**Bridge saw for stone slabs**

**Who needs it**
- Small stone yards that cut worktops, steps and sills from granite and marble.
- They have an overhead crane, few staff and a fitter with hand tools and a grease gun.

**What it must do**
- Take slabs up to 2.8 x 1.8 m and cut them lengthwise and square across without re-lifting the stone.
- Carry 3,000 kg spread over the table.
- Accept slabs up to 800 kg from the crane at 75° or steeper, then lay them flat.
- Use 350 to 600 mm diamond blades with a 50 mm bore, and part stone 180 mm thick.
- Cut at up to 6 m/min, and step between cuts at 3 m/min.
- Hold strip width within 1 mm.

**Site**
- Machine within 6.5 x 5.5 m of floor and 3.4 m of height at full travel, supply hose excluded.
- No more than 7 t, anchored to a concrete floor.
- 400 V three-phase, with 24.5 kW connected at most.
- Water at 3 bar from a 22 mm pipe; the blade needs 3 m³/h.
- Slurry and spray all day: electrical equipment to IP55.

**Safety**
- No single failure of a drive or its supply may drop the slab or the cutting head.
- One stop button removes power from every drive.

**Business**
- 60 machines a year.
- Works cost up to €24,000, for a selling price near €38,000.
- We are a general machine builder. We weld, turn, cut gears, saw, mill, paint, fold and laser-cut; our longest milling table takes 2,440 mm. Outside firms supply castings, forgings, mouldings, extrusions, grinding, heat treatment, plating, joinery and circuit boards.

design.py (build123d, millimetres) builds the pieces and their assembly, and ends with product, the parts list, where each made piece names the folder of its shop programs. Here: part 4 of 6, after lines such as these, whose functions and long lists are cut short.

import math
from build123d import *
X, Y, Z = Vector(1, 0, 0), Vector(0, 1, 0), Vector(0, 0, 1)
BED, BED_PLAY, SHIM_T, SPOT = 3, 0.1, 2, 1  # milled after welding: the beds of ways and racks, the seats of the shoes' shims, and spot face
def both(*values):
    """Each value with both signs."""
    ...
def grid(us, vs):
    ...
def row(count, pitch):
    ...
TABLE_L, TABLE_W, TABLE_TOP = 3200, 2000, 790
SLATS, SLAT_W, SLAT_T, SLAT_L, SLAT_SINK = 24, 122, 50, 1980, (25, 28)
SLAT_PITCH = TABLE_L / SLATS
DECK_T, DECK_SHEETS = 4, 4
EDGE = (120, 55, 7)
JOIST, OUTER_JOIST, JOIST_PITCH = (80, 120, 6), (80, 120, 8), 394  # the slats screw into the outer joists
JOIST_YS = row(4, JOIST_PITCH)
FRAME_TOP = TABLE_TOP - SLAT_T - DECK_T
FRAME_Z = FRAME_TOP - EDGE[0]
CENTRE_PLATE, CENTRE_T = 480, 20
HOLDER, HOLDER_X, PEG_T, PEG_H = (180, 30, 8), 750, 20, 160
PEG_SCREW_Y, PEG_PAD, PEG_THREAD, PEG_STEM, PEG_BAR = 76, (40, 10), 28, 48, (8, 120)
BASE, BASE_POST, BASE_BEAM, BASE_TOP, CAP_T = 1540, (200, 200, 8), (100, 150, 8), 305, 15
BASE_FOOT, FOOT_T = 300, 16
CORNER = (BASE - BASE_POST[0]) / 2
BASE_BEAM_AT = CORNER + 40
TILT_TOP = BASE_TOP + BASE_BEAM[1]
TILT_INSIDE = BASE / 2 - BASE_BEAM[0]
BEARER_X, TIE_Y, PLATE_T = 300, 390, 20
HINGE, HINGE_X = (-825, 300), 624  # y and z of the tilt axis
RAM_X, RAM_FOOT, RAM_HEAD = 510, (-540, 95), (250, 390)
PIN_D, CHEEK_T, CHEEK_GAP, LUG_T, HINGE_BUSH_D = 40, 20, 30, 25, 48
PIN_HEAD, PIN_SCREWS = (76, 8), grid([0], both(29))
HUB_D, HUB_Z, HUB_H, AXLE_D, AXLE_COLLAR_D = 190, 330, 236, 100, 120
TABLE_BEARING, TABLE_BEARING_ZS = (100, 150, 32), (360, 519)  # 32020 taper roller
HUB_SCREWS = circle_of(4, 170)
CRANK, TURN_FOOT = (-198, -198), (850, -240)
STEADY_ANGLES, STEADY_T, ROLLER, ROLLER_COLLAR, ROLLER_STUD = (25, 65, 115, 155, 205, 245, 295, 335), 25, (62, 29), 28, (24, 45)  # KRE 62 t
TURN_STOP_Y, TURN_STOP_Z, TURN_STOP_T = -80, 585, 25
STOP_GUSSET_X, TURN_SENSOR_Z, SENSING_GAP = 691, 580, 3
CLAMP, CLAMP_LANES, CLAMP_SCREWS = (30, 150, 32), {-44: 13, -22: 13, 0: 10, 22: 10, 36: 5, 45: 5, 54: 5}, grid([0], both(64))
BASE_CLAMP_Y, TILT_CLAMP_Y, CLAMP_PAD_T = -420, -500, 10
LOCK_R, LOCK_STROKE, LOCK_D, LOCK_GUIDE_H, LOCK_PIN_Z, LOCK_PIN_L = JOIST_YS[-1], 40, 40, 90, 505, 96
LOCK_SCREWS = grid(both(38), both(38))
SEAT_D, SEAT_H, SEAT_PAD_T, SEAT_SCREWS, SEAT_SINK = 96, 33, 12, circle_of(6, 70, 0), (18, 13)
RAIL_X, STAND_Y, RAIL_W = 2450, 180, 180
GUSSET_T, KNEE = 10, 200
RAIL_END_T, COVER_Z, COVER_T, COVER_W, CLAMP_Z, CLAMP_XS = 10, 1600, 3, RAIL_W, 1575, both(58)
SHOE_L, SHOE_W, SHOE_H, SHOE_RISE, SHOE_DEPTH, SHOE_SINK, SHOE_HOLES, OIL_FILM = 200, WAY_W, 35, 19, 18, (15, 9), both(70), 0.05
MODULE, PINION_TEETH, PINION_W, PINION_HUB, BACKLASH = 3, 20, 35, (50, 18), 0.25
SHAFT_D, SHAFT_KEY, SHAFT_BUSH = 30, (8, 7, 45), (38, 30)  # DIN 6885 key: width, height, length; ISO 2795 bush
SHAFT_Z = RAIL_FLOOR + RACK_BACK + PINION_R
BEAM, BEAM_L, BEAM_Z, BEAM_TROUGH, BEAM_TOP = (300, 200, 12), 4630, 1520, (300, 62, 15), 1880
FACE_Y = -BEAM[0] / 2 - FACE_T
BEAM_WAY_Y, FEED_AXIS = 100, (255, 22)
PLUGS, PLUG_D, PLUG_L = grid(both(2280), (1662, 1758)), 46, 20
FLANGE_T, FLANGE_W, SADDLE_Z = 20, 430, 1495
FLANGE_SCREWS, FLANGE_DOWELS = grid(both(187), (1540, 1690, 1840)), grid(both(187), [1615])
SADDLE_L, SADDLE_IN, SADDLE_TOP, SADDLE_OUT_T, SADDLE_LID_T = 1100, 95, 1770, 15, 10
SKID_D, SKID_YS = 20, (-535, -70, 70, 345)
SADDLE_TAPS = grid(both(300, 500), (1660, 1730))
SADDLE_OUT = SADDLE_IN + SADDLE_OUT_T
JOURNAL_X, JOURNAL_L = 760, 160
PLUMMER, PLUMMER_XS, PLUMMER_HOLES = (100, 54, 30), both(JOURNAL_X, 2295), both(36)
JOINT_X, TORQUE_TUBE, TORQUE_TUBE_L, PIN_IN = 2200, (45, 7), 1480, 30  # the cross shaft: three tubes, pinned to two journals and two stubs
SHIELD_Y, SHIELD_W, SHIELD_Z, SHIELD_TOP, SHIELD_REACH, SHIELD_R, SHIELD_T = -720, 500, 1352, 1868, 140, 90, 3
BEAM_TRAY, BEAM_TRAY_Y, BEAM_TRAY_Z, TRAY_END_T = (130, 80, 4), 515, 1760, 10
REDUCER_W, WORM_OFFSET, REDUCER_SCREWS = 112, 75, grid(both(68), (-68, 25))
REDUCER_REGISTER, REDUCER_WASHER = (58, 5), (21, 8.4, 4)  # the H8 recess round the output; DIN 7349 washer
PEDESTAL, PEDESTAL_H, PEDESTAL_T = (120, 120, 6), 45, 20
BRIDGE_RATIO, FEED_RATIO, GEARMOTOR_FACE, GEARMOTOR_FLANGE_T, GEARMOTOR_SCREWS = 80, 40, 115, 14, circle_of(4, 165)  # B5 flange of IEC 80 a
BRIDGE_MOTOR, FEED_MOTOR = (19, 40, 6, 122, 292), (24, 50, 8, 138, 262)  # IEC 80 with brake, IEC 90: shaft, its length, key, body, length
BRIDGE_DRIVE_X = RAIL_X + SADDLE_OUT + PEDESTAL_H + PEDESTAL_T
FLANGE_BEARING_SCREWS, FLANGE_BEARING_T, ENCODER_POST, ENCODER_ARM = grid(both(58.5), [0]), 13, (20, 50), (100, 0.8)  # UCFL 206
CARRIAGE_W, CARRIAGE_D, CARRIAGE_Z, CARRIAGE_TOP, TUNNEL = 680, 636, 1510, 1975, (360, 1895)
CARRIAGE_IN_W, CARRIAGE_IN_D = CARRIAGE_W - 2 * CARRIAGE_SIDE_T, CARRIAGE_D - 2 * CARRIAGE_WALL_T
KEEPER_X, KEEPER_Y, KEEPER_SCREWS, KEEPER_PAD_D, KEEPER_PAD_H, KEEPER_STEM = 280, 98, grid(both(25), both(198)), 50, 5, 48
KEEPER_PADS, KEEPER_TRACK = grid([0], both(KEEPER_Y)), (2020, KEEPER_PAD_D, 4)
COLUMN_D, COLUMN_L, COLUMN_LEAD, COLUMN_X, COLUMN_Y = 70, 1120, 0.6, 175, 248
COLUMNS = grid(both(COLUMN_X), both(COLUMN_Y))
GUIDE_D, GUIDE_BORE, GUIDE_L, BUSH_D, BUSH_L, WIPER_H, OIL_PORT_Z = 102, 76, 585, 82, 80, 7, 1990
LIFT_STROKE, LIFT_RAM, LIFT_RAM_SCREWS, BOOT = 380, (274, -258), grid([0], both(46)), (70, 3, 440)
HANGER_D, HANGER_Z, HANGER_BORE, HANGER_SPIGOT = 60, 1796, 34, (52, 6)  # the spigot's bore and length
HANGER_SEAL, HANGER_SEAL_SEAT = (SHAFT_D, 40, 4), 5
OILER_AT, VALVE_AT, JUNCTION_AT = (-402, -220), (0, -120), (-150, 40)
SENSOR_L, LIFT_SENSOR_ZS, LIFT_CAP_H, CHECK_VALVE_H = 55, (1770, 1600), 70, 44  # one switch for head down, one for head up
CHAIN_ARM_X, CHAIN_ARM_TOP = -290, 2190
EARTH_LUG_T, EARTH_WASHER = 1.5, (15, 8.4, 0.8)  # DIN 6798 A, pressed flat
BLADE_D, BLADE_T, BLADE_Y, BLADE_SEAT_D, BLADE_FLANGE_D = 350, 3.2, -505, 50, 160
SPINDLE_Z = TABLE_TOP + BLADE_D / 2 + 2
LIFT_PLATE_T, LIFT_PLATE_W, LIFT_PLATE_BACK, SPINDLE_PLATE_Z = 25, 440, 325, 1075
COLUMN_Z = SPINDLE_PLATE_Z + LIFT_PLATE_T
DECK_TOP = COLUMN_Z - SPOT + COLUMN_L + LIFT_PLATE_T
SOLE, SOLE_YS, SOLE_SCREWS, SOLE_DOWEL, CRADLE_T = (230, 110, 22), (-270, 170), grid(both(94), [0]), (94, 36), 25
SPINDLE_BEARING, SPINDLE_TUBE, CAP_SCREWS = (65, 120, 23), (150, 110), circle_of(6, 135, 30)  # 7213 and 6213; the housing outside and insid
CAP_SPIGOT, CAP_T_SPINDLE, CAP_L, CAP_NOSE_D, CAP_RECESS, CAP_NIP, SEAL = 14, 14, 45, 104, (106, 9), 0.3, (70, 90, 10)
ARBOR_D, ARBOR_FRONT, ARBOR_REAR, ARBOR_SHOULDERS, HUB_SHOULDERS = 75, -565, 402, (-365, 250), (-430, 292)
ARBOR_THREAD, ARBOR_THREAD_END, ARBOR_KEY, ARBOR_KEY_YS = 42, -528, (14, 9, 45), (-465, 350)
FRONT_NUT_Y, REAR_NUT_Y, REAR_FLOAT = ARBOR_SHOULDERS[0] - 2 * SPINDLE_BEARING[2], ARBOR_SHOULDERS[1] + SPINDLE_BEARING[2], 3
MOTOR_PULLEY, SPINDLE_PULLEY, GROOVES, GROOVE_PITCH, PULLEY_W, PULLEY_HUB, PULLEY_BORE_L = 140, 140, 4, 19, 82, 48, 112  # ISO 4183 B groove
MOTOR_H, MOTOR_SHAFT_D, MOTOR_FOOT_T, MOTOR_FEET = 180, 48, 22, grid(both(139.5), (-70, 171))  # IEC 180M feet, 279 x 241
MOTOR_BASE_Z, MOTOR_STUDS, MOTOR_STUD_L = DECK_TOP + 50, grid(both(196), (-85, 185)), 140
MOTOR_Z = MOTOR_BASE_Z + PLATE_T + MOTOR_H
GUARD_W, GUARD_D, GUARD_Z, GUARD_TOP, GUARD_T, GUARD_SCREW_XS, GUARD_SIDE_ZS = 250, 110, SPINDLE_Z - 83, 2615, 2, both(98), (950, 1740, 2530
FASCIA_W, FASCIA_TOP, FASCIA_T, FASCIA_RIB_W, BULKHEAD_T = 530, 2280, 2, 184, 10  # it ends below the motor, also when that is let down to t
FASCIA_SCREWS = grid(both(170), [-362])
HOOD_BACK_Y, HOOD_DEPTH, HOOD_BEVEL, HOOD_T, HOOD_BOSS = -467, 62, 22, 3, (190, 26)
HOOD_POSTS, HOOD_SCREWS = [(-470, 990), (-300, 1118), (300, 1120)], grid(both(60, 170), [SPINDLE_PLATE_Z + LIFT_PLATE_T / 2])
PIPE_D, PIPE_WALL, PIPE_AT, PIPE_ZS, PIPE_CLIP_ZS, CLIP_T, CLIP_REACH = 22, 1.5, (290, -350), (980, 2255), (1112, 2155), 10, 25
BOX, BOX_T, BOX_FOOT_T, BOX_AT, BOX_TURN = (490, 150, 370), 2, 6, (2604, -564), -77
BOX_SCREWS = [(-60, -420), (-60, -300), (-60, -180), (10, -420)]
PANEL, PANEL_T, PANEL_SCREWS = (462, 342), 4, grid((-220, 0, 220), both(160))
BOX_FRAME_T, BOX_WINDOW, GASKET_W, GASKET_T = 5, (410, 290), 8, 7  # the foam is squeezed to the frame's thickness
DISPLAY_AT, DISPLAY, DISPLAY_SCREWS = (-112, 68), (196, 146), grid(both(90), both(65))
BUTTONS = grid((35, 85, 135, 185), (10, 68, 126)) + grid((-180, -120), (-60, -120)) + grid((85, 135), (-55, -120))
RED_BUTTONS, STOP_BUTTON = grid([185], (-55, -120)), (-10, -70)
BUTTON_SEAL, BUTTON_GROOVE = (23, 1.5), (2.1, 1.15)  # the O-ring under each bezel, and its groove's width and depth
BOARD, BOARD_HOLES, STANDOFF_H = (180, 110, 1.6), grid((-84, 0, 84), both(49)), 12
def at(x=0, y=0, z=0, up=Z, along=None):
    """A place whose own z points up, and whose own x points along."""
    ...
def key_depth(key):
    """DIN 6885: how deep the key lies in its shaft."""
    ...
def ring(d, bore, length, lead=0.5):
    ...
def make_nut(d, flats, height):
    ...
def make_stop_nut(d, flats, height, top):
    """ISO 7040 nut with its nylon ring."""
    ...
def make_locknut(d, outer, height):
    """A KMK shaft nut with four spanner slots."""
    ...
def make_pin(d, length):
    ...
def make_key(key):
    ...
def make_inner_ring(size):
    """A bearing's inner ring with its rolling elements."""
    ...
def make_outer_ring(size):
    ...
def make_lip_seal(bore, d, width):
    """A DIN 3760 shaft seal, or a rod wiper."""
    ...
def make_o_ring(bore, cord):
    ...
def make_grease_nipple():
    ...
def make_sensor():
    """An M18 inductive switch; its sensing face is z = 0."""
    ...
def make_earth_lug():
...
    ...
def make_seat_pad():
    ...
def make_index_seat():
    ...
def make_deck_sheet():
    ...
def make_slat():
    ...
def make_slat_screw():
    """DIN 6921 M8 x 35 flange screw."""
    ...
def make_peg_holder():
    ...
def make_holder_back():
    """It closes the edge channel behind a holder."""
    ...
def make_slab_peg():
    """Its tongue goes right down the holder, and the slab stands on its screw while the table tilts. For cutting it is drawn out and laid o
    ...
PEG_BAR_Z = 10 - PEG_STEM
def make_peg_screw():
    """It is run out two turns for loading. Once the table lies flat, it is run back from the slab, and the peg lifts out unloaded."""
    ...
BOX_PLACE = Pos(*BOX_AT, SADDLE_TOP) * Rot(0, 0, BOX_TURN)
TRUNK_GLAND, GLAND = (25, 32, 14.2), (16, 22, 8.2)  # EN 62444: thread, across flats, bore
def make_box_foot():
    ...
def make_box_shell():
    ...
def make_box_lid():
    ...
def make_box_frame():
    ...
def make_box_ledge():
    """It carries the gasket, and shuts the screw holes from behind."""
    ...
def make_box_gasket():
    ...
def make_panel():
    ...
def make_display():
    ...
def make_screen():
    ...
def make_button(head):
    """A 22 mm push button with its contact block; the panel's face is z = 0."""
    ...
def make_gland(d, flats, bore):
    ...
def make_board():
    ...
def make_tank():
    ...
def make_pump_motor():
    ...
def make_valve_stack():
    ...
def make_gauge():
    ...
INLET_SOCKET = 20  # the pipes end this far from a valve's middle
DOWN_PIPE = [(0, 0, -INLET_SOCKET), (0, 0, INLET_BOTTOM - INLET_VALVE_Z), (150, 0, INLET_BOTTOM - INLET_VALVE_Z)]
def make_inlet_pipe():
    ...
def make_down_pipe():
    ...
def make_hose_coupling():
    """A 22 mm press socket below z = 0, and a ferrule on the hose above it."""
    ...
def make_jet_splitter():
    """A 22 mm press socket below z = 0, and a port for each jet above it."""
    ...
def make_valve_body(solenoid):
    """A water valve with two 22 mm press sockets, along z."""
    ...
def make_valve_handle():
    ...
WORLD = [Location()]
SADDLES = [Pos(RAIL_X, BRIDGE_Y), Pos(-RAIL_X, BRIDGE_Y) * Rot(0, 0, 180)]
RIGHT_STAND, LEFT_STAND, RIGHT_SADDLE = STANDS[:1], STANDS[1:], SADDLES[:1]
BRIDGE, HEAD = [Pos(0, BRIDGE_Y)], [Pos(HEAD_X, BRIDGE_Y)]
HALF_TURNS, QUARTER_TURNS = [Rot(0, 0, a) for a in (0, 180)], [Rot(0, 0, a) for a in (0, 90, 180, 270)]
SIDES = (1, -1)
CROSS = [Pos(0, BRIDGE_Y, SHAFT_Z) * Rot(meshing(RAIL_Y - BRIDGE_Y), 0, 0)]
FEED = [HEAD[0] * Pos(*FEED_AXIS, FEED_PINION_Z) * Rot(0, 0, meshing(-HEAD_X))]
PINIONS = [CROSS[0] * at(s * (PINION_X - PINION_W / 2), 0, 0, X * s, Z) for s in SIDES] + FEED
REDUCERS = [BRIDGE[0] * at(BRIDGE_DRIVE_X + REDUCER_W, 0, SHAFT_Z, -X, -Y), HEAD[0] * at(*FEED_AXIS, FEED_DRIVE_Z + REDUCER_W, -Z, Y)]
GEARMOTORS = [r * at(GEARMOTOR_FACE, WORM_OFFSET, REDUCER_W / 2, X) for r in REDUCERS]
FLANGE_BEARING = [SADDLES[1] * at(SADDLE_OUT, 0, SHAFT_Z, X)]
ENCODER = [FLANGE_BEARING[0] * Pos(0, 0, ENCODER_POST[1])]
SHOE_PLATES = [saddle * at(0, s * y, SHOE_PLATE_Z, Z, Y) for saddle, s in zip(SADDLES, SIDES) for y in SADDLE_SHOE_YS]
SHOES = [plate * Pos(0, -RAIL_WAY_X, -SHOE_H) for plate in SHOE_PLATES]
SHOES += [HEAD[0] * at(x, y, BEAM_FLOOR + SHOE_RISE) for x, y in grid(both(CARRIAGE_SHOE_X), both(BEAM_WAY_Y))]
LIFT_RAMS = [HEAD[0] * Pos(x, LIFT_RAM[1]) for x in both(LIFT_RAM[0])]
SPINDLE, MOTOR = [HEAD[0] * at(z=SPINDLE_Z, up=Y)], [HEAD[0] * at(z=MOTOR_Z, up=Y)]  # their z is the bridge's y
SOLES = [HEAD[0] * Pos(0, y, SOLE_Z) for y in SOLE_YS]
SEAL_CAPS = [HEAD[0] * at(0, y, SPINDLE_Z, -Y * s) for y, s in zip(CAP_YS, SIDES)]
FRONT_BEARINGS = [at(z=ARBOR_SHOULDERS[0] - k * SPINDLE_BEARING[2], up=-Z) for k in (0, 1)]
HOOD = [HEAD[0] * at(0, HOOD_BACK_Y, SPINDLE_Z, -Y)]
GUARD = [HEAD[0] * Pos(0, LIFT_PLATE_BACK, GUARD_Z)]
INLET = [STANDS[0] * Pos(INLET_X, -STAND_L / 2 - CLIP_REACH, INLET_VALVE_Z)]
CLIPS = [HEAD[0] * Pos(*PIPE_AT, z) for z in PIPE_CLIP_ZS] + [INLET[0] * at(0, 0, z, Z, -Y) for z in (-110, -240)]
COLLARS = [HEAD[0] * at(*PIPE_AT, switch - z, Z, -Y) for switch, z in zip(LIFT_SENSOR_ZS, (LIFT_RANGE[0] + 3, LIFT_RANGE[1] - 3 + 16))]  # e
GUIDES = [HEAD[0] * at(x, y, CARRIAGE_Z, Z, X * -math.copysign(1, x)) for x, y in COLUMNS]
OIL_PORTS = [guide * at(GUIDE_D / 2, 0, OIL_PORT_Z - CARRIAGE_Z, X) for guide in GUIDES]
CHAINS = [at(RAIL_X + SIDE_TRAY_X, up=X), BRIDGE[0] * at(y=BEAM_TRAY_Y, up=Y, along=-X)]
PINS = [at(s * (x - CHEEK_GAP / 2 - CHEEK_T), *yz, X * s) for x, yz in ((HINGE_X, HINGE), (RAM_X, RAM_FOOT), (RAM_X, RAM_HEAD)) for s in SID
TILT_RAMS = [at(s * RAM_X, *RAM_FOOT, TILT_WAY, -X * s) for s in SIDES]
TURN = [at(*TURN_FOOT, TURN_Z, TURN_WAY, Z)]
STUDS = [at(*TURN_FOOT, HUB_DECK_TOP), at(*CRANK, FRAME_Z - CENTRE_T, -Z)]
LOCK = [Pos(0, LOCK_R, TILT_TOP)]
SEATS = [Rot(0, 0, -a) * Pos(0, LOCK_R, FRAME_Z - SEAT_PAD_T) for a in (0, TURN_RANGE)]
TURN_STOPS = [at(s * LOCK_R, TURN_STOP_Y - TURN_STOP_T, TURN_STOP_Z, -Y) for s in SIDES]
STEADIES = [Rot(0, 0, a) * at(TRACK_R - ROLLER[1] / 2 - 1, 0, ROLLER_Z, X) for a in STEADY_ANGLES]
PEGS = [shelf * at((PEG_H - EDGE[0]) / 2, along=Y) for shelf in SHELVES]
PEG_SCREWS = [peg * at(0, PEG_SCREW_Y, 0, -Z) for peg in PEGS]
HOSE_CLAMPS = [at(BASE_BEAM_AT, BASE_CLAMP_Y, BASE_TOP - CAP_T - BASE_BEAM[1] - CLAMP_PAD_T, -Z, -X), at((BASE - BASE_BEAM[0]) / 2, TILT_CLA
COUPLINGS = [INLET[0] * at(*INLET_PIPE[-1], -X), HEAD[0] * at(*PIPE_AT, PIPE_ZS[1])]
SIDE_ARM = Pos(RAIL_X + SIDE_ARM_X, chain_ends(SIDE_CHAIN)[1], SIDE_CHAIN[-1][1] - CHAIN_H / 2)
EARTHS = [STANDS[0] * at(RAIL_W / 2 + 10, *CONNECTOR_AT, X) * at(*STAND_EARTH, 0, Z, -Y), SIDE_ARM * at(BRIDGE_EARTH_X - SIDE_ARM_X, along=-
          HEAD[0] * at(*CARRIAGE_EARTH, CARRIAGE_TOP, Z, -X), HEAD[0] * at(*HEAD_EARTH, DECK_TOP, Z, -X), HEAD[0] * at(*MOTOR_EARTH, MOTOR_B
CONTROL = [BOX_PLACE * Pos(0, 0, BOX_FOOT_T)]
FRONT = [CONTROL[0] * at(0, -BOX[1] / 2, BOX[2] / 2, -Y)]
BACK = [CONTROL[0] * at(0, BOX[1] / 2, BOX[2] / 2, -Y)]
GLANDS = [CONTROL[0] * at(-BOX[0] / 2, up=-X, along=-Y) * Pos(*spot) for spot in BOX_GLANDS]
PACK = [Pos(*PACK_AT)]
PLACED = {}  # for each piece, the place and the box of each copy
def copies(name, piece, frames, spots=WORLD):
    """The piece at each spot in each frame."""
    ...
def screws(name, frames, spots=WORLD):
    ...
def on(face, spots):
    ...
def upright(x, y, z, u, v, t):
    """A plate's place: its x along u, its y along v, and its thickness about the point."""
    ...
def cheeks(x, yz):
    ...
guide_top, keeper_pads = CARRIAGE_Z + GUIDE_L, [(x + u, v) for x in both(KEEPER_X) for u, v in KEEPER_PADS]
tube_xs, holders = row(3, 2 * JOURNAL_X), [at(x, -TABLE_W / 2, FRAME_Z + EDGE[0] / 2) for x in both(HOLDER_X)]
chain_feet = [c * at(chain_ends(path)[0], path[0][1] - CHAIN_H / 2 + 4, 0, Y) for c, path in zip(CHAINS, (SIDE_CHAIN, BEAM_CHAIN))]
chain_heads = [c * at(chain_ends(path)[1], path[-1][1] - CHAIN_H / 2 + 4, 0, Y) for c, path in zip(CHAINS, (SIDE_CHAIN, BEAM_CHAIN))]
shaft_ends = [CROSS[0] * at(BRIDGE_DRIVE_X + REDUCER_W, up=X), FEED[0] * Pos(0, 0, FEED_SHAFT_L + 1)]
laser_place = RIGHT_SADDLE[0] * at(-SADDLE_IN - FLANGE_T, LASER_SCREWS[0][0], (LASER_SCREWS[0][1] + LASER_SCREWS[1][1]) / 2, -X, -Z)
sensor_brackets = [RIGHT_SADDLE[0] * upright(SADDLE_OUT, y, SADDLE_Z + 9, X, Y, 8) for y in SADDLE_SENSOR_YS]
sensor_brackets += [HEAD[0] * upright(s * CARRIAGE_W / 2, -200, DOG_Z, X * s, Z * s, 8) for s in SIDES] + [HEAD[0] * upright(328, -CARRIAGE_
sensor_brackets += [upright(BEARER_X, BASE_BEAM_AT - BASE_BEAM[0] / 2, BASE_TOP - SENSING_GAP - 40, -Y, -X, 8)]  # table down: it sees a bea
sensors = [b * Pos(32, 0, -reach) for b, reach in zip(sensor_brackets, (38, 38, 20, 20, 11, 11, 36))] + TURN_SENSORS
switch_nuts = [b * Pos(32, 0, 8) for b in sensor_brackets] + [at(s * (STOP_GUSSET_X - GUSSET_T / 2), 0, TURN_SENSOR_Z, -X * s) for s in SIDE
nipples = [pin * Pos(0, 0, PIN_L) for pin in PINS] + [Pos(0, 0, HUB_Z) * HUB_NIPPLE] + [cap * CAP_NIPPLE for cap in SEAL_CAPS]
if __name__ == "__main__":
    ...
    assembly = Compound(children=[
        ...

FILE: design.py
        *copies("Oil plug", make_oil_plug(), BRIDGE, on(at(y=FACE_Y, up=-Y), PLUGS)),  # Oil plug
        *copies("Saddle inner", make_saddle_inner(), SADDLES, [at(-SADDLE_IN - FLANGE_T, 0, SADDLE_Z, X)]),  # Saddle inner
        *copies("Saddle outer", make_saddle_outer(), SADDLES, [at(SADDLE_IN, 0, (SADDLE_Z + SADDLE_TOP) / 2, X)]),  # Saddle outer
        *copies("Shoe plate", make_shoe_plate(), SHOE_PLATES),  # Shoe plate
        *copies("Cover skid", make_cover_skid(), BRIDGE, [at(s * RAIL_X - SADDLE_IN, y, COVER_Z - SKID_D / 2, X) for s in SIDES for y in SKID_YS]),  # Cover skid
        *copies("Saddle lid", make_saddle_lid(), SADDLES, [at(z=SADDLE_TOP - SADDLE_LID_T)]),  # Saddle lid
        *copies("Saddle end", make_saddle_end(), SADDLES, [at(0, s * (SADDLE_L / 2 - 10), SADDLE_TOP - SADDLE_LID_T - SADDLE_END_H / 2, Y * s) for s in SIDES]),  # Saddle end
        *copies("Shoe", make_shoe(), SHOES[:2] + SHOES[4:]),  # Shoe
        *copies("Flat shoe", make_flat_shoe(), SHOES[2:4]),  # Flat shoe
        *copies("Shoe shim", make_shoe_shim(), SHOES, [at(z=SHOE_H)]),  # Shoe shim
        *screws("Shoe screw", SHOES, on(at(z=SHOE_DEPTH + SHOE_SINK[1], up=-Z), grid(SHOE_HOLES, [0]))),  # Shoe screw
        *screws("Flange screw", SADDLES, on(at(-SADDLE_IN - 2 * FLANGE_T, up=-X, along=-Y), FLANGE_SCREWS)),  # Flange screw
        *copies("Flange dowel", make_pin(12, 2 * FLANGE_T), SADDLES, on(at(-SADDLE_IN, up=-X, along=-Y), FLANGE_DOWELS)),  # Flange dowel
        *copies("Plummer block", make_plummer_block(), BRIDGE, [at(x - PLUMMER[2] / 2, 0, SHAFT_Z, X) for x in PLUMMER_XS]),  # Plummer block
        *screws("Plummer screw", BRIDGE, on(at(z=BEAM_Z, up=-Z), grid(PLUMMER_XS, PLUMMER_HOLES))),  # Plummer screw
        *copies("Shaft bush", make_shaft_bush(), [BRIDGE[0] * at(x - PLUMMER[2] / 2, 0, SHAFT_Z, X) for x in PLUMMER_XS] + [HEAD[0] * at(*FEED_AXIS, HANGER_Z + HANGER_SEAL_SEAT)]),  # Shaft bush
        *copies("Hanger seal", make_lip_seal(*HANGER_SEAL), HEAD, [at(*FEED_AXIS, HANGER_Z + HANGER_SEAL_SEAT, -Z)]),  # Hanger seal
        *copies("Torque tube", make_torque_tube(), CROSS, [at(x) for x in tube_xs]),  # Torque tube
        *copies("Journal", make_journal(), CROSS, [at(x) for x in both(JOURNAL_X)]),  # Journal
        *copies("Drive stub", make_drive_stub(), CROSS, [at(JOINT_X)]),  # Drive stub
        *copies("Idle stub", make_idle_stub(), CROSS, [at(-JOINT_X, along=-X)]),  # Idle stub
        *copies("Spring pin", ring(10.08, 6.2, TORQUE_TUBE[0], 1), CROSS, [at(x + u, 0, -TORQUE_TUBE[0] / 2) for x in tube_xs for u in both(TORQUE_TUBE_L / 2 - PIN_IN)]),  # Spring pin
        *copies("Feed shaft", make_feed_shaft(), FEED, [at(up=X, along=Z)]),  # Feed shaft
        *copies("Shaft key", make_key(SHAFT_KEY), [CROSS[0] * at(x, 0, SHAFT_D / 2 - key_depth(SHAFT_KEY)) for x in (*(JOINT_X + k for k in DRIVE_STUB_KEYS), -JOINT_X - DRIVE_STUB_KEYS[0])]
                + [FEED[0] * at(SHAFT_D / 2 - key_depth(SHAFT_KEY), 0, z, X, Z) for z in FEED_SHAFT_KEYS]),  # Shaft key
        *copies("Pinion", make_pinion(), PINIONS),  # Pinion
        *screws("Pinion screw", PINIONS, [at(-PINION_HUB[0] / 2, 0, PINION_W + PINION_HUB[1] / 2, -X)]),  # Pinion screw
        *copies("Shaft washer", make_shaft_washer(), shaft_ends + [s * Pos(0, 0, STUD_L) for s in STUDS]),  # Shaft washer
        *screws("Shaft screw", shaft_ends, [at(z=5)]),  # Shaft screw
        *copies("Pedestal", make_pedestal(), [RIGHT_SADDLE[0] * at(SADDLE_OUT + PEDESTAL_H / 2, 0, SHAFT_Z), HEAD[0] * at(*FEED_AXIS, CARRIAGE_TOP + PEDESTAL_H / 2, Y, Z)]),  # Pedestal
        *copies("Pedestal plate", make_pedestal_plate(), REDUCERS, [at(z=REDUCER_W)]),  # Pedestal plate
        *copies("Reducer washer", ring(*REDUCER_WASHER, 0), REDUCERS, [at(u, v, 0, -Z) for u, v in REDUCER_SCREWS]),  # Reducer washer
        *screws("Reducer screw", REDUCERS, [at(u, v, -REDUCER_WASHER[2], -Z) for u, v in REDUCER_SCREWS]),  # Reducer screw
        *screws("Gearmotor screw", GEARMOTORS, on(at(z=11), GEARMOTOR_SCREWS)),  # Gearmotor screw
        *copies("Bridge reducer", make_reducer_case(), REDUCERS[:1]),  # Bridge reducer
        *copies("Bridge worm wheel", make_reducer_wheel(), CROSS, [at(BRIDGE_DRIVE_X, 0, 0, X, Z)]),  # Bridge worm wheel
        *copies("Bridge worm", make_reducer_worm(BRIDGE_MOTOR), GEARMOTORS[:1]),  # Bridge worm
        *copies("Bridge motor", make_gearmotor_stator(BRIDGE_MOTOR), GEARMOTORS[:1]),  # Bridge motor
        *copies("Bridge rotor", make_gearmotor_rotor(BRIDGE_MOTOR), GEARMOTORS[:1]),  # Bridge rotor
        *copies("Feed reducer", make_reducer_case(), REDUCERS[1:]),  # Feed reducer
        *copies("Feed worm wheel", make_reducer_wheel(), FEED, [at(z=FEED_DRIVE_Z - FEED_PINION_Z)]),  # Feed worm wheel
        *copies("Feed worm", make_reducer_worm(FEED_MOTOR), GEARMOTORS[1:]),  # Feed worm
        *copies("Feed motor", make_gearmotor_stator(FEED_MOTOR), GEARMOTORS[1:]),  # Feed motor

        *copies("Feed rotor", make_gearmotor_rotor(FEED_MOTOR), GEARMOTORS[1:]),  # Feed rotor
        *copies("Encoder", make_encoder_case(), ENCODER),  # Encoder
        *copies("Encoder disc", make_encoder_rotor(), ENCODER),  # Encoder disc
        *copies("Encoder post", make_encoder_post(), FLANGE_BEARING, [at(ENCODER_ARM[0])]),  # Encoder post
        *screws("Encoder screw", ENCODER, [at(ENCODER_ARM[0], 0, ENCODER_ARM[1])]),  # Encoder screw
        *copies("Flange bearing", make_flange_bearing(), FLANGE_BEARING),  # Flange bearing
        *copies("Flange bearing ring", make_flange_bearing_ring(), FLANGE_BEARING),  # Flange bearing ring
        *screws("Ring screw", FLANGE_BEARING, RING_SCREWS),  # Ring screw
        *copies("Bearing washer", ring(24, 13, 2.5, 0), FLANGE_BEARING, on(at(z=FLANGE_BEARING_T), FLANGE_BEARING_SCREWS)),  # Bearing washer
        *screws("Bearing screw", FLANGE_BEARING, on(at(z=FLANGE_BEARING_T + 2.5), FLANGE_BEARING_SCREWS)),  # Bearing screw
        *copies("Splash shield", make_splash_shield(), BRIDGE, [at(-SADDLE_FACE, SHIELD_Y, SHIELD_Z)]),  # Splash shield
        *copies("Shield rim", make_shield_rim(), BRIDGE, [at(-SADDLE_FACE, SHIELD_Y, SHIELD_Z, -Y)]),  # Shield rim
        *screws("Shield screw", BRIDGE, on(at(SHIELD_T - SADDLE_FACE, up=X), [p for p in SADDLE_TAPS if p[0] < 0])),  # Shield screw
        *copies("Laser", make_laser(), [laser_place]),  # Laser
        *screws("Laser screw", BRIDGE, [at(SADDLE_FACE - 6, y, z, -X) for y, z in LASER_SCREWS]),  # Laser screw
        *copies("Beam tray", make_beam_tray(), BRIDGE, [at(0, BEAM_TRAY_Y, BEAM_TRAY_Z)]),  # Beam tray
        *copies("Tray end", make_tray_end(), BRIDGE, [at(x, BEAM_TRAY_Y, TRAY_END_Z, X) for x in (SADDLE_FACE - TRAY_END_T, -SADDLE_FACE)]),  # Tray end
        *screws("Tray screw", BRIDGE, [at(s * (SADDLE_FACE - TRAY_END_T), y, z, -X * s) for s in SIDES for y, z in TRAY_SCREWS]),  # Tray screw
        *copies("Side chain arm", make_side_chain_arm(), [SIDE_ARM], [at(z=-10)]),  # Side chain arm
        *copies("Side chain foot", make_drag_chain(SIDE_RUNS[0], True), CHAINS[:1]),  # Side chain foot
        *copies("Side chain head", make_drag_chain(SIDE_RUNS[1], False), CHAINS[:1]),  # Side chain head
        *copies("Beam chain foot", make_drag_chain(BEAM_RUNS[0], True), CHAINS[1:]),  # Beam chain foot
        *copies("Beam chain head", make_drag_chain(BEAM_RUNS[1], False), CHAINS[1:]),  # Beam chain head
        *screws("Chain foot screw", chain_feet, on(at(), grid([0], both(30)))),  # Chain foot screw
        *copies("Chain foot nut", make_stop_nut(6, 10, 5.2, 7), chain_feet, on(at(z=-8, up=-Z), grid([0], both(30)))),  # Chain foot nut
        *screws("Chain head screw", chain_heads, on(at(), grid([0], both(30)))),  # Chain head screw
        *copies("Sensor bracket", make_sensor_bracket(), sensor_brackets),  # Sensor bracket
        *copies("Limit switch", make_sensor(), sensors),  # Limit switch
        *copies("Switch nut", make_nut(18, 24, 4), switch_nuts),  # Switch nut
        *copies("Grease nipple", make_grease_nipple(), nipples),  # Grease nipple
        *copies("Earth lug", make_earth_lug(), EARTHS),  # Earth lug
        *copies("Earth lock washer", ring(*EARTH_WASHER, 0), EARTHS, [at(z=EARTH_LUG_T)]),  # Earth lock washer
        *screws("Earth screw", EARTHS, [at(z=EARTH_LUG_T + EARTH_WASHER[2])]),  # Earth screw

        *copies("Carriage top", make_carriage_top(), HEAD, [at(z=CARRIAGE_TOP - PLATE_T)]),  # Carriage top
        *copies("Carriage side", make_carriage_side(), HEAD, [at(s * CARRIAGE_IN_W / 2, 0, CARRIAGE_Z, X * s, Y * s) for s in SIDES]),  # Carriage side
        *copies("Carriage wall", make_carriage_wall(), HEAD, [at(0, s * CARRIAGE_IN_D / 2, CARRIAGE_Z + CARRIAGE_H / 2, Y * s) for s in SIDES]),  # Carriage wall
        *copies("Carriage ledge", make_carriage_ledge(), HEAD, [Pos(0, 0, LEDGE_Z) * turn for turn in HALF_TURNS]),  # Carriage ledge
        *copies("Carriage sole", make_carriage_sole(), HEAD, [Pos(0, 0, CARRIAGE_Z) * turn for turn in HALF_TURNS]),  # Carriage sole
        *copies("Column guide", make_column_guide(), GUIDES),  # Column guide
        *copies("Oil fitting", make_oil_fitting(), OIL_PORTS),  # Oil fitting
        *copies("Column bush", make_column_bush(), HEAD, [at(x, y, z, up) for x, y in COLUMNS for z, up in ((CARRIAGE_Z + WIPER_H + BUSH_L, -Z), (guide_top - WIPER_H - BUSH_L, Z))]),  # Column bush
        *copies("Column wiper", make_lip_seal(COLUMN_D, BUSH_D, WIPER_H), HEAD, [at(x, y, z, up) for x, y in COLUMNS for z, up in ((CARRIAGE_Z + WIPER_H, -Z), (guide_top - WIPER_H, Z))]),  # Column wiper
        *copies("Shaft hanger", make_shaft_hanger(), HEAD, [at(*FEED_AXIS, HANGER_Z)]),  # Shaft hanger
        *copies("Keeper", make_keeper(), HEAD, [at(x, 0, CARRIAGE_Z - PLATE_T) for x in both(KEEPER_X)]),  # Keeper
        *copies("Keeper pad", make_keeper_pad(), HEAD, on(at(z=BEAM_Z - KEEPER_TRACK[2] - OIL_FILM - KEEPER_PAD_H), keeper_pads)),  # Keeper pad
        *copies("Pad nut", make_nut(20, 30, 10), [HEAD[0] * at(*spot, CARRIAGE_Z - PLATE_T, -Z) for spot in keeper_pads]),  # Pad nut
        *screws("Keeper screw", HEAD, [at(x + u, v, CARRIAGE_Z - PLATE_T, -Z) for x in both(KEEPER_X) for u, v in KEEPER_SCREWS]),  # Keeper screw
        *copies("Oiler plate", make_oiler_plate(), HEAD, [at(*OILER_AT, CARRIAGE_TOP)]),  # Oiler plate
        *copies("Oiler", make_oiler(), HEAD, [at(*OILER_AT, CARRIAGE_TOP + 10)]),  # Oiler
        *screws("Oiler screw", HEAD, on(at(*OILER_AT, CARRIAGE_TOP + 16), OILER_SCREWS)),  # Oiler screw
        *copies("Throttle block", make_throttle_block(), HEAD, [at(*VALVE_AT, CARRIAGE_TOP)]),  # Throttle block
        *screws("Valve screw", HEAD, on(at(*VALVE_AT, CARRIAGE_TOP + 40), VALVE_SCREWS)),  # Valve screw
        *copies("Junction box", make_junction_box(), HEAD, [at(*JUNCTION_AT, CARRIAGE_TOP)]),  # Junction box
        *screws("Junction screw", HEAD, on(at(*JUNCTION_AT, CARRIAGE_TOP + 5), JUNCTION_SCREWS)),  # Junction screw
        *copies("Chain arm", make_chain_arm(), HEAD, [at(CHAIN_ARM_X, 0, CARRIAGE_TOP, X)]),  # Chain arm
        *copies("Chain pad", make_chain_pad(), HEAD, [at(CHAIN_PAD_X, BEAM_TRAY_Y, CHAIN_ARM_TOP - 10)]),  # Chain pad
        *copies("Lift barrel", make_lift_barrel(), LIFT_RAMS, [at(z=CARRIAGE_TOP)]),  # Lift barrel
        *copies("Check valve", make_check_valve(), LIFT_RAMS, [at(z=CARRIAGE_TOP + LIFT_CAP_H)]),  # Check valve
        *screws("Barrel screw", LIFT_RAMS, on(at(z=CARRIAGE_TOP + 16), LIFT_RAM_SCREWS)),  # Barrel screw

        *copies("Lift rod", make_lift_rod(), LIFT_RAMS, [at(z=COLUMN_Z)]),  # Lift rod
        *copies("Rod nut", make_stop_nut(20, 30, 18, 24), LIFT_RAMS, [at(z=SPINDLE_PLATE_Z, up=-Z)]),  # Rod nut
        *copies("Rod boot", make_rod_boot(), LIFT_RAMS, [at(z=COLUMN_Z)]),  # Rod boot
        *copies("Column", make_column(), HEAD, on(at(z=COLUMN_Z - SPOT), COLUMNS)),  # Column
        *screws("Column screw", HEAD, on(at(z=DECK_TOP), COLUMNS) + on(at(z=SPINDLE_PLATE_Z, up=-Z), COLUMNS)),  # Column screw
        *copies("Spindle plate", make_spindle_plate(), HEAD, [at(z=SPINDLE_PLATE_Z)]),  # Spindle plate
        *copies("Spindle skirt", make_spindle_skirt(), HEAD, [at(x - 5, 0, SPINDLE_PLATE_Z, X) for x in both(SKIRT_X)]),  # Spindle skirt
        *copies("Motor deck", make_motor_deck(), HEAD, [at(z=DECK_TOP - LIFT_PLATE_T)]),  # Motor deck
        *copies("Motor stud", make_pin(16, MOTOR_STUD_L), HEAD, on(at(z=DECK_TOP - 23), MOTOR_STUDS)),  # Motor stud
        *copies("Stud nut", make_nut(16, 24, 14.8), HEAD, on(at(z=MOTOR_BASE_Z - 14.8), MOTOR_STUDS) + on(at(z=MOTOR_BASE_Z + PLATE_T), MOTOR_STUDS)),  # Stud nut
        *copies("Motor base", make_motor_base(), HEAD, [at(0, MOTOR_BASE_Y, MOTOR_BASE_Z)]),  # Motor base
        *copies("Blade motor", make_blade_motor(), HEAD, [at(0, HUB_SHOULDERS[1], MOTOR_Z)]),  # Blade motor
        *screws("Motor screw", HEAD, [at(x, y, MOTOR_BASE_Z, -Z) for x, y in MOTOR_FEET]),  # Motor screw
        *copies("Motor nut", make_stop_nut(12, 18, 10.8, 14.4), HEAD, on(at(z=MOTOR_BASE_Z + PLATE_T + MOTOR_FOOT_T), MOTOR_FEET)),  # Motor nut
        *copies("Blade rotor", make_blade_rotor(), MOTOR, [at(z=HUB_SHOULDERS[1])]),  # Blade rotor
        *copies("Motor pulley", make_motor_pulley(), MOTOR, [at(z=HUB_SHOULDERS[1])]),  # Motor pulley
        *copies("Spindle pulley", make_spindle_pulley(), SPINDLE, [at(z=HUB_SHOULDERS[1])]),  # Spindle pulley
        *copies("Pulley washer", make_pulley_washer(), SPINDLE + MOTOR, [at(z=HUB_SHOULDERS[1] + PULLEY_BORE_L)]),  # Pulley washer
        *screws("Pulley screw", SPINDLE + MOTOR, [at(z=HUB_SHOULDERS[1] + PULLEY_BORE_L + 6)]),  # Pulley screw
        *copies("Belt", make_belt(), HEAD, [at(0, HUB_SHOULDERS[1], SPINDLE_Z, Y, Z)]),  # Belt
        *copies("Arbor key", make_key(ARBOR_KEY), [f * at(d / 2 - key_depth(ARBOR_KEY), 0, y, X, Z) for f, d, y in
                                                   ((SPINDLE[0], BLADE_SEAT_D, ARBOR_KEY_YS[0]), (SPINDLE[0], BLADE_SEAT_D, ARBOR_KEY_YS[1]), (MOTOR[0], MOTOR_SHAFT_D, ARBOR_KEY_YS[1]))]),  # Arbor key
        *copies("Spindle sole", make_spindle_sole(), SOLES),  # Spindle sole
        *copies("Spindle cradle", make_spindle_cradle(), HEAD, [upright(0, y, SPINDLE_Z, X, Z, CRADLE_T) for y in SOLE_YS]),  # Spindle cradle
        *screws("Sole screw", SOLES, on(at(up=-Z), SOLE_SCREWS)),  # Sole screw
        *copies("Sole dowel", make_pin(12, 2 * FLANGE_T), SOLES, [at(*SOLE_DOWEL, SOLE[2] - FLANGE_T)]),  # Sole dowel
        *copies("Seal cap", make_seal_cap(), SEAL_CAPS),  # Seal cap
        *screws("Cap screw", SEAL_CAPS, on(at(z=CAP_T_SPINDLE), CAP_SCREWS)),  # Cap screw
        *copies("Spindle seal", make_lip_seal(*SEAL), SEAL_CAPS, [at(z=CAP_RECESS[1] + SEAL[2], up=-Z)]),  # Spindle seal
        *copies("Spindle tube", make_spindle_tube(), SPINDLE),  # Spindle tube
        *copies("Arbor", make_arbor(), SPINDLE),  # Arbor
        *copies("Front bearing inner", make_inner_ring(SPINDLE_BEARING), SPINDLE, FRONT_BEARINGS),  # Front bearing inner
        *copies("Front bearing outer", make_outer_ring(SPINDLE_BEARING), SPINDLE, FRONT_BEARINGS),  # Front bearing outer
        *copies("Rear bearing inner", make_inner_ring(SPINDLE_BEARING), SPINDLE, [at(z=ARBOR_SHOULDERS[1])]),  # Rear bearing inner
        *copies("Rear bearing outer", make_outer_ring(SPINDLE_BEARING), SPINDLE, [at(z=ARBOR_SHOULDERS[1])]),  # Rear bearing outer
        *copies("Arbor locknut", make_locknut(SPINDLE_BEARING[0], 85, 12), SPINDLE, [at(z=FRONT_NUT_Y, up=-Z), at(z=REAR_NUT_Y)]),  # Arbor locknut
        *copies("Inner flange", make_inner_flange(), SPINDLE, [at(z=BLADE_Y + BLADE_T / 2)]),  # Inner flange
        *copies("Blade", make_blade(), SPINDLE, [at(z=BLADE_Y)]),  # Blade
        *copies("Outer flange", make_outer_flange(), SPINDLE, [at(z=BLADE_Y - BLADE_T / 2, up=-Z)]),  # Outer flange
        *copies("Flange pin", make_pin(*FLANGE_PIN), SPINDLE, [at(z=BLADE_Y - BLADE_T / 2, up=-Z) * at(FLANGE_PIN_X, 0, FLANGE_PIN_Z, X)]),  # Flange pin
        *copies("Blade nut", make_nut(ARBOR_THREAD, 65, 24), SPINDLE, [at(z=BLADE_Y - BLADE_T / 2 - OUTER_FLANGE_L, up=-Z)]),  # Blade nut
        *copies("Guard back", make_guard_back(), GUARD),  # Guard back
        *screws("Guard screw", HEAD, [at(x, LIFT_PLATE_BACK + GUARD_T, z, Y) for x, z in GUARD_SCREWS]),  # Guard screw
        *copies("Guard cover", make_guard_cover(), GUARD),  # Guard cover
        *copies("Guard end", make_guard_end(), GUARD, [at(0, (GUARD_D - GUARD_T + 2) / 2, z) for z in (0, GUARD_TOP - GUARD_Z - GUARD_T)]),  # Guard end
        *screws("Cover screw", GUARD, [at(s * GUARD_W / 2, GUARD_SIDE_Y, z - GUARD_Z, X * s) for s in SIDES for z in GUARD_SIDE_ZS]),  # Cover screw
        *copies("Fascia", make_fascia(), HEAD, [at(z=COLUMN_Z)]),  # Fascia
        *copies("Fascia bulkhead", make_fascia_bulkhead(), HEAD, [at(z=COLUMN_Z), at(z=DECK_TOP)]),  # Fascia bulkhead
        *copies("Fascia lid", make_fascia_lid(), HEAD, [at(z=FASCIA_TOP - FASCIA_T)]),  # Fascia lid
        *screws("Fascia screw", HEAD, [at(x, y, z - LIFT_PLATE_T, -Z) for z in (COLUMN_Z, DECK_TOP) for x, y in FASCIA_SCREWS]),  # Fascia screw
        *copies("Hood back", make_hood_back(), HOOD),  # Hood back
        *screws("Hood screw", HOOD, on(at(0, -SPINDLE_Z, HOOD_T), HOOD_SCREWS)),  # Hood screw
        *copies("Hood roof", make_hood_roof(), HOOD),  # Hood roof
        *copies("Hood front", make_hood_front(), HOOD),  # Hood front
        *copies("Hood boss", make_hood_boss(), HOOD, [at(0, HOOD_HEM, HOOD_FRONT)]),  # Hood boss
        *copies("Boss lid", make_boss_lid(), HOOD, [at(0, HOOD_HEM + HOOD_BOSS_H - HOOD_T, HOOD_FRONT + (HOOD_BOSS[1] - HOOD_T) / 2, Y)]),  # Boss lid
        *copies("Hood post", make_hood_post(), HOOD, on(at(z=HOOD_T), HOOD_POST_SPOTS)),  # Hood post
        *screws("Shell screw", HOOD, [at(u, v, 0, -Z) for u, v in HOOD_POST_SPOTS]),  # Shell screw
        *copies("Water pipe", make_water_pipe(), HEAD, [at(*PIPE_AT, PIPE_ZS[0])]),  # Water pipe
        *copies("Hose coupling", make_hose_coupling(), COUPLINGS),  # Hose coupling
        *copies("Jet splitter", make_jet_splitter(), HEAD, [at(*PIPE_AT, PIPE_ZS[0], -Z)]),  # Jet splitter
        *copies("Pipe clip", make_pipe_clip(), CLIPS),  # Pipe clip
        *screws("Clip screw", CLIPS, [at(PIPE_D / 2 + 8, 0, CLIP_T / 2, X)]),  # Clip screw
        *copies("Limit collar", make_limit_collar(), COLLARS),  # Limit collar
        *screws("Collar screw", COLLARS, [at(PIPE_D / 2 + 10, 0, 8, X)]),  # Collar screw

        *copies("Base foot", make_base_foot(), QUARTER_TURNS, [at(CORNER, CORNER)]),  # Base foot
        *copies("Base post", make_base_post(), QUARTER_TURNS, [at(CORNER, CORNER, FOOT_T + BASE_POST_L / 2, Y, Z)]),  # Base post
        *copies("Base cap", make_base_cap(), QUARTER_TURNS, [at(CORNER, CORNER, BASE_TOP - CAP_T)]),  # Base cap
        *copies("Base beam", make_base_beam(), QUARTER_TURNS, [at(0, -BASE_BEAM_AT, BASE_TOP - CAP_T - BASE_BEAM[1] / 2)]),  # Base beam
        *copies("Hinge cheek", make_hinge_cheek(), cheeks(HINGE_X, HINGE)),  # Hinge cheek
        *copies("Foot cheek", make_foot_cheek(), cheeks(RAM_X, RAM_FOOT)),  # Foot cheek
        *copies("Hinge pin", make_hinge_pin(), PINS),  # Hinge pin
        *screws("Pin screw", PINS, on(at(z=-PIN_HEAD[1], up=-Z), PIN_SCREWS)),  # Pin screw
        *copies("Tilt barrel", make_ram_barrel(*TILT_RAM, TILT_STROKE, X), TILT_RAMS),  # Tilt barrel
        *copies("Tilt rod", make_ram_rod(*TILT_RAM, math.dist(RAM_FOOT, RAM_HEAD) - TILT_SHUT), TILT_RAMS),  # Tilt rod
        *copies("Tilt side", make_tilt_side(), QUARTER_TURNS, [at(0, -(BASE - BASE_BEAM[0]) / 2, TILT_TOP - BASE_BEAM[1] / 2)]),  # Tilt side
        *copies("Tilt bearer", make_tilt_bearer(), WORLD, [at(s * BEARER_X, 0, TILT_TOP - BASE_BEAM[1] / 2, Z, Y) for s in SIDES]),  # Tilt bearer
        *copies("Tilt tie", make_tilt_tie(), WORLD, [at(s * (TILT_INSIDE - TIE_L / 2), TIE_Y, TILT_TOP - BASE_BEAM[1] / 2) for s in SIDES]),  # Tilt tie
        *copies("Head cheek", make_head_cheek(), cheeks(RAM_X, RAM_HEAD)),  # Head cheek
        *copies("Hinge lug", make_hinge_lug(), WORLD, [at(s * HINGE_X - LUG_T / 2, *HINGE, X) for s in SIDES]),  # Hinge lug
        *copies("Hinge bush", make_hinge_bush(), WORLD, [at(s * HINGE_X - LUG_T / 2, *HINGE, X) for s in SIDES]),  # Hinge bush
        *copies("Hub deck", make_hub_deck(), WORLD, [at(z=TILT_TOP)]),  # Hub deck
        *copies("Hub", make_hub(), WORLD, [at(z=HUB_Z)]),  # Hub
        *copies("Hub cap", make_hub_cap(), WORLD, [at(z=HUB_Z - 6)]),  # Hub cap
        *screws("Hub screw", WORLD, on(at(z=HUB_Z - 6, up=-Z), HUB_SCREWS)),  # Hub screw
        *copies("Hub seal", make_lip_seal(AXLE_COLLAR_D, TABLE_BEARING[1], 12), WORLD, [at(z=HUB_Z + HUB_H - 12)]),  # Hub seal
        *copies("Table bearing cup", make_outer_ring(TABLE_BEARING), WORLD, [at(z=z) for z in TABLE_BEARING_ZS]),  # Table bearing cup
        *copies("Table bearing cone", make_inner_ring(TABLE_BEARING), WORLD, [at(z=z) for z in TABLE_BEARING_ZS]),  # Table bearing cone
        *copies("Axle locknut", make_locknut(AXLE_D, 130, 18), WORLD, [at(z=TABLE_BEARING_ZS[0], up=-Z)]),  # Axle locknut
        *copies("Turn bracket", make_turn_bracket(), WORLD, [at(*TURN_FOOT, TILT_TOP)]),  # Turn bracket
        *copies("Turn stud", make_turn_stud(), STUDS),  # Turn stud
        *screws("Stud screw", STUDS, [at(z=STUD_L + 5)]),  # Stud screw
        *copies("Turn barrel", make_ram_barrel(*TURN_RAM, TURN_STROKE, -Y), TURN),  # Turn barrel
        *copies("Turn rod", make_ram_rod(*TURN_RAM, math.dist(TURN_FOOT, CRANK) - TURN_SHUT), TURN),  # Turn rod
        *copies("Turn stop", make_turn_stop(), WORLD, [upright(0, TURN_STOP_Y - TURN_STOP_T / 2, TILT_TOP, X * s, Z, TURN_STOP_T) for s in SIDES]),  # Turn stop
        *copies("Stop gusset", make_stop_gusset(), WORLD, [upright(s * STOP_GUSSET_X, TURN_STOP_Y, TILT_TOP, Y, Z, GUSSET_T) for s in SIDES]),  # Stop gusset
        *screws("Stop screw", TURN_STOPS, [at(z=80 + SEAT_D / 2 + TURN_STOP_Y - TURN_STOP_T)]),  # Stop screw
        *copies("Stop nut", make_nut(16, 24, 14.8), TURN_STOPS),  # Stop nut
        *copies("Clamp pad", make_clamp_pad(), HOSE_CLAMPS, [at(z=-CLAMP_PAD_T)]),  # Clamp pad
        *copies("Hose clamp", make_hose_clamp(), HOSE_CLAMPS),  # Hose clamp
        *screws("Hose clamp screw", HOSE_CLAMPS, on(at(z=CLAMP[2]), CLAMP_SCREWS)),  # Hose clamp screw
        *copies("Steady post", make_steady_post(), STEADIES, [at(z=-STEADY_T)]),  # Steady post
        *copies("Roller stud", make_roller_stud(), STEADIES),  # Roller stud
        *copies("Steady roller", make_steady_roller(), STEADIES),  # Steady roller
        *copies("Roller nut", make_nut(ROLLER_STUD[0], 36, 12), STEADIES, [at(z=-STEADY_T, up=-Z)]),  # Roller nut
        *copies("Lock deck", make_lock_deck(), LOCK),  # Lock deck
        *copies("Lock guide", make_lock_guide(), LOCK, [at(z=PLATE_T)]),  # Lock guide
        *copies("Lock barrel", make_lock_barrel(), LOCK),  # Lock barrel
        *screws("Lock screw", LOCK, on(at(z=-14, up=-Z), LOCK_SCREWS)),  # Lock screw
        *copies("Lock rod", make_lock_rod(), LOCK),  # Lock rod
        *copies("Lock pin", make_lock_pin(), LOCK, [at(z=LOCK_PIN_Z - TILT_TOP)]),  # Lock pin

        *copies("Long edge", make_long_edge(), HALF_TURNS, [at(0, EDGE[1] - TABLE_W / 2, FRAME_Z + EDGE[0] / 2, -Y)]),  # Long edge
        *copies("Short edge", make_short_edge(), HALF_TURNS, [at(TABLE_L / 2 - EDGE[1], 0, FRAME_Z + EDGE[0] / 2, X)]),  # Short edge
        *copies("Inner joist", make_inner_joist(), WORLD, [at(0, y, FRAME_Z + JOIST[1] / 2) for y in JOIST_YS[1:3]]),  # Inner joist
        *copies("Outer joist", make_outer_joist(), WORLD, [at(0, y, FRAME_Z + JOIST[1] / 2) for y in JOIST_YS[::3]]),  # Outer joist
        *copies("Nogging", make_nogging(), WORLD, [at(x, y, FRAME_Z + JOIST[1] / 2, Z, Y) for x, y in grid(JOIST_YS, row(5, JOIST_PITCH))]),  # Nogging

        *copies("Centre plate", make_centre_plate(), WORLD, [at(z=FRAME_Z - CENTRE_T)]),  # Centre plate
        *copies("Axle", make_axle(), WORLD, [at(z=AXLE_Z)]),  # Axle
        *copies("Track quarter", make_track_quarter(), QUARTER_TURNS, [at(z=FRAME_Z, up=-Z, along=Y)]),  # Track quarter
        *copies("Seat pad", make_seat_pad(), SEATS),  # Seat pad
        *copies("Index seat", make_index_seat(), SEATS, [at(z=-SEAT_H)]),  # Index seat
        *screws("Seat screw", SEATS, [at(u, v, SEAT_SINK[1] - SEAT_H, -Z) for u, v in SEAT_SCREWS]),  # Seat screw
        *copies("Deck sheet", make_deck_sheet(), WORLD, [at(x, 0, FRAME_TOP) for x in row(DECK_SHEETS, TABLE_L / DECK_SHEETS)]),  # Deck sheet
        *copies("Slat", make_slat(), WORLD, [at(x, 0, TABLE_TOP - SLAT_T, Z, Y) for x in row(SLATS, SLAT_PITCH)]),  # Slat
        *copies("Slat screw", make_slat_screw(), WORLD, on(at(z=TABLE_TOP - SLAT_SINK[1]), grid(row(SLATS, SLAT_PITCH), both(LOCK_R)))),  # Slat screw
        *copies("Holder back", make_holder_back(), holders, [at(up=Y)]),  # Holder back
        *copies("Peg holder", make_peg_holder(), holders, [at(0, -HOLDER[1], 0, Y, Z)]),  # Peg holder
        *copies("Slab peg", make_slab_peg(), PEGS),  # Slab peg
        *copies("Peg screw", make_peg_screw(), PEG_SCREWS),  # Peg screw
        *copies("Peg bar", make_pin(*PEG_BAR), PEG_SCREWS, [at(-PEG_BAR[1] / 2, 0, PEG_BAR_Z, X)]),  # Peg bar

        *copies("Box foot", make_box_foot(), [BOX_PLACE]),  # Box foot
        *screws("Box screw", RIGHT_SADDLE, on(at(z=SADDLE_TOP + BOX_FOOT_T), BOX_SCREWS)),  # Box screw
        *copies("Box shell", make_box_shell(), CONTROL),  # Box shell
        *copies("Trunk gland", make_gland(*TRUNK_GLAND), GLANDS[:1]),  # Trunk gland
        *copies("Trunk gland nut", make_nut(*TRUNK_GLAND[:2], 6), GLANDS[:1], [at(z=-BOX_T, up=-Z, along=Y)]),  # Trunk gland nut
        *copies("Gland", make_gland(*GLAND), GLANDS[1:]),  # Gland
        *copies("Gland nut", make_nut(*GLAND[:2], 6), GLANDS[1:], [at(z=-BOX_T, up=-Z, along=Y)]),  # Gland nut
        *copies("Box lid", make_box_lid(), CONTROL, [at(0, (BOX_FRAME_T - BOX_T) / 2, BOX[2] - BOX_T)]),  # Box lid
        *copies("Box frame", make_box_frame(), FRONT, [at(z=-BOX_FRAME_T)]),  # Box frame
        *copies("Box ledge", make_box_ledge(), FRONT, [at(z=-BOX_FRAME_T - BOX_T)]),  # Box ledge
        *copies("Box gasket", make_box_gasket(), FRONT, [at(z=-BOX_FRAME_T)]),  # Box gasket
        *copies("Panel", make_panel(), FRONT),  # Panel
        *screws("Panel screw", FRONT, on(at(z=PANEL_T), PANEL_SCREWS)),  # Panel screw
        *copies("Display", make_display(), FRONT, [at(*DISPLAY_AT, PANEL_T)]),  # Display
        *copies("Screen", make_screen(), FRONT, [at(*DISPLAY_AT, PANEL_T)]),  # Screen
        *screws("Display screw", FRONT, on(at(*DISPLAY_AT, PANEL_T + 6), DISPLAY_SCREWS)),  # Display screw
        *copies("Button", make_button(23), FRONT, on(at(z=PANEL_T), BUTTONS)),  # Button
        *copies("Off button", make_button(23), FRONT, on(at(z=PANEL_T), RED_BUTTONS)),  # Off button
        *copies("Stop button", make_button(60), FRONT, [at(*STOP_BUTTON, PANEL_T)]),  # Stop button
        *copies("Button seal", make_o_ring(*BUTTON_SEAL), FRONT, on(at(z=PANEL_T + BUTTON_GROOVE[1] / 2), BUTTONS + RED_BUTTONS + [STOP_BUTTON])),  # Button seal
        *copies("Button nut", make_nut(22, 27, 8), FRONT, [at(u, v, 0, -Z) for u, v in BUTTONS + RED_BUTTONS + [STOP_BUTTON]]),  # Button nut
        *copies("Standoff", ring(4.2, 3, STANDOFF_H, 0), BACK, on(at(), BOARD_HOLES)),  # Standoff
        *copies("Board", make_board(), BACK, [at(z=STANDOFF_H)]),  # Board
        *screws("Board screw", BACK, on(at(z=STANDOFF_H + BOARD[2]), BOARD_HOLES)),  # Board screw
        *copies("Tank", make_tank(), PACK),  # Tank
        *copies("Pump motor", make_pump_motor(), PACK, [at(0, 145, 448)]),  # Pump motor
        *copies("Valve stack", make_valve_stack(), PACK, [at(30, -145, 448)]),  # Valve stack
        *copies("Gauge", make_gauge(), PACK, [at(-130, -120, 448)]),  # Gauge
        *copies("Inlet pipe", make_inlet_pipe(), INLET),  # Inlet pipe
        *copies("Down pipe", make_down_pipe(), INLET),  # Down pipe
        *copies("Ball valve", make_valve_body(False), INLET),  # Ball valve
        *copies("Valve handle", make_valve_handle(), INLET),  # Valve handle
        *copies("Water valve", make_valve_body(True), INLET, [at(DOWN_PIPE[-1][0] + INLET_SOCKET, 0, DOWN_PIPE[-1][2], X, -Y)]),  # Water valve
    ])

    # ============================================================ the product

    def every(*names):
        """All copies of each piece named; "Way 1 2" takes only those."""
        found = []
        for name in names:
            piece = name.rstrip("0123456789 ")
            numbers = [int(k) for k in name[len(piece):].split()] or range(1, len(PLACED[piece]) + 1)
            found += [f"{piece}-{k}" for k in numbers]
        return found

    def placed(copy):
        piece, _, number = copy.rpartition("-")
        return PLACED[piece][int(number) - 1]

    def meet(a, b):
        """Whether two copies' boxes meet on more than an edge."""
        shared = sorted(min(p[1], q[1]) - max(p[0], q[0]) for p, q in zip(placed(a)[1], placed(b)[1]))
        return a != b and shared[0] > -0.4 and shared[1] > 1

    def joined(kind, piece, *others):
        return [[a, b, kind] for a in every(piece) for b in every(*others) if meet(a, b) and (a.rpartition("-")[0] != b.rpartition("-")[0] or a < b)]

    def fit(names, way=None, travel=None, side=0, **words):
        """Steps that put the copies on, from a direction or along their own z; side keeps to the right (1) or left (-1) of the machine."""
        steps = []
        for copy in every(*names.split(", ")):
            place, box = placed(copy)
            if side * sum(box[0]) < 0:
                continue
            source = way if isinstance(way, Vector) else Plane(place).z_dir * (way or 1)
            source = [round(v, 6) + 0.0 for v in source]
            step = next((s for s in steps if s["from"] == source and not any(meet(copy, c) for c in s["put"])), None)
            if step:
                step["put"].append(copy)
            else:
                steps.append({"put": [copy], "from": source, "travel": travel or round(sum(abs(v) * (b - a) for v, (a, b) in zip(source, box))) + 10, **words})
        return steps

    def unit(names, way, travel):
        """One step for the parts of a bought unit."""
        return [{"put": every(*names.split(", ")), "from": list(way), "travel": travel}]

    def group(name, steps, way, travel, **words):
        return [{"group": name, "steps": [s for part in steps for s in part]}, {"put": ["@" + name], "from": list(way), "travel": travel, **words}]

    def made(material, finish, names):
        return {name: {"folder": name.lower().replace(" ", "_"), "material": material, "finish": finish} for name in names.split(", ")}

    def bought(what, finish, names, material="steel", **words):
        """Parts of one unit; a number after a name is its mass in grams."""
        rows = [(n.rstrip("0123456789 "), n[len(n.rstrip("0123456789 ")):]) for n in names.split(", ")]
        return {name: {"bought": what, "finish": finish, "material": material, **({"grams": int(grams)} if grams else {}), **words} for name, grams in rows}

    def thread(male, d, pitch, start, end):
        return {"male": male, "d": d, "pitch": pitch, "from": list(start), "to": list(end)}

    def axial(male, d, pitch, z0, z1):
        return [thread(male, d, pitch, (0, 0, z0), (0, 0, z1))]

    S235, S355, SHEET, C45, BRONZE, INOX, ALU = "mild steel S235", "structural steel S355", "steel DC01", "steel C45", "phosphor bronze", "stainless steel 304", "aluminium 6061-T6"
    SLATE, GREY, ASH, ORANGE, MOTOR_GREY = "#59626d paint", "#4b5157 paint", "#80868a paint", "#f39a1b paint", "#4f555c paint"
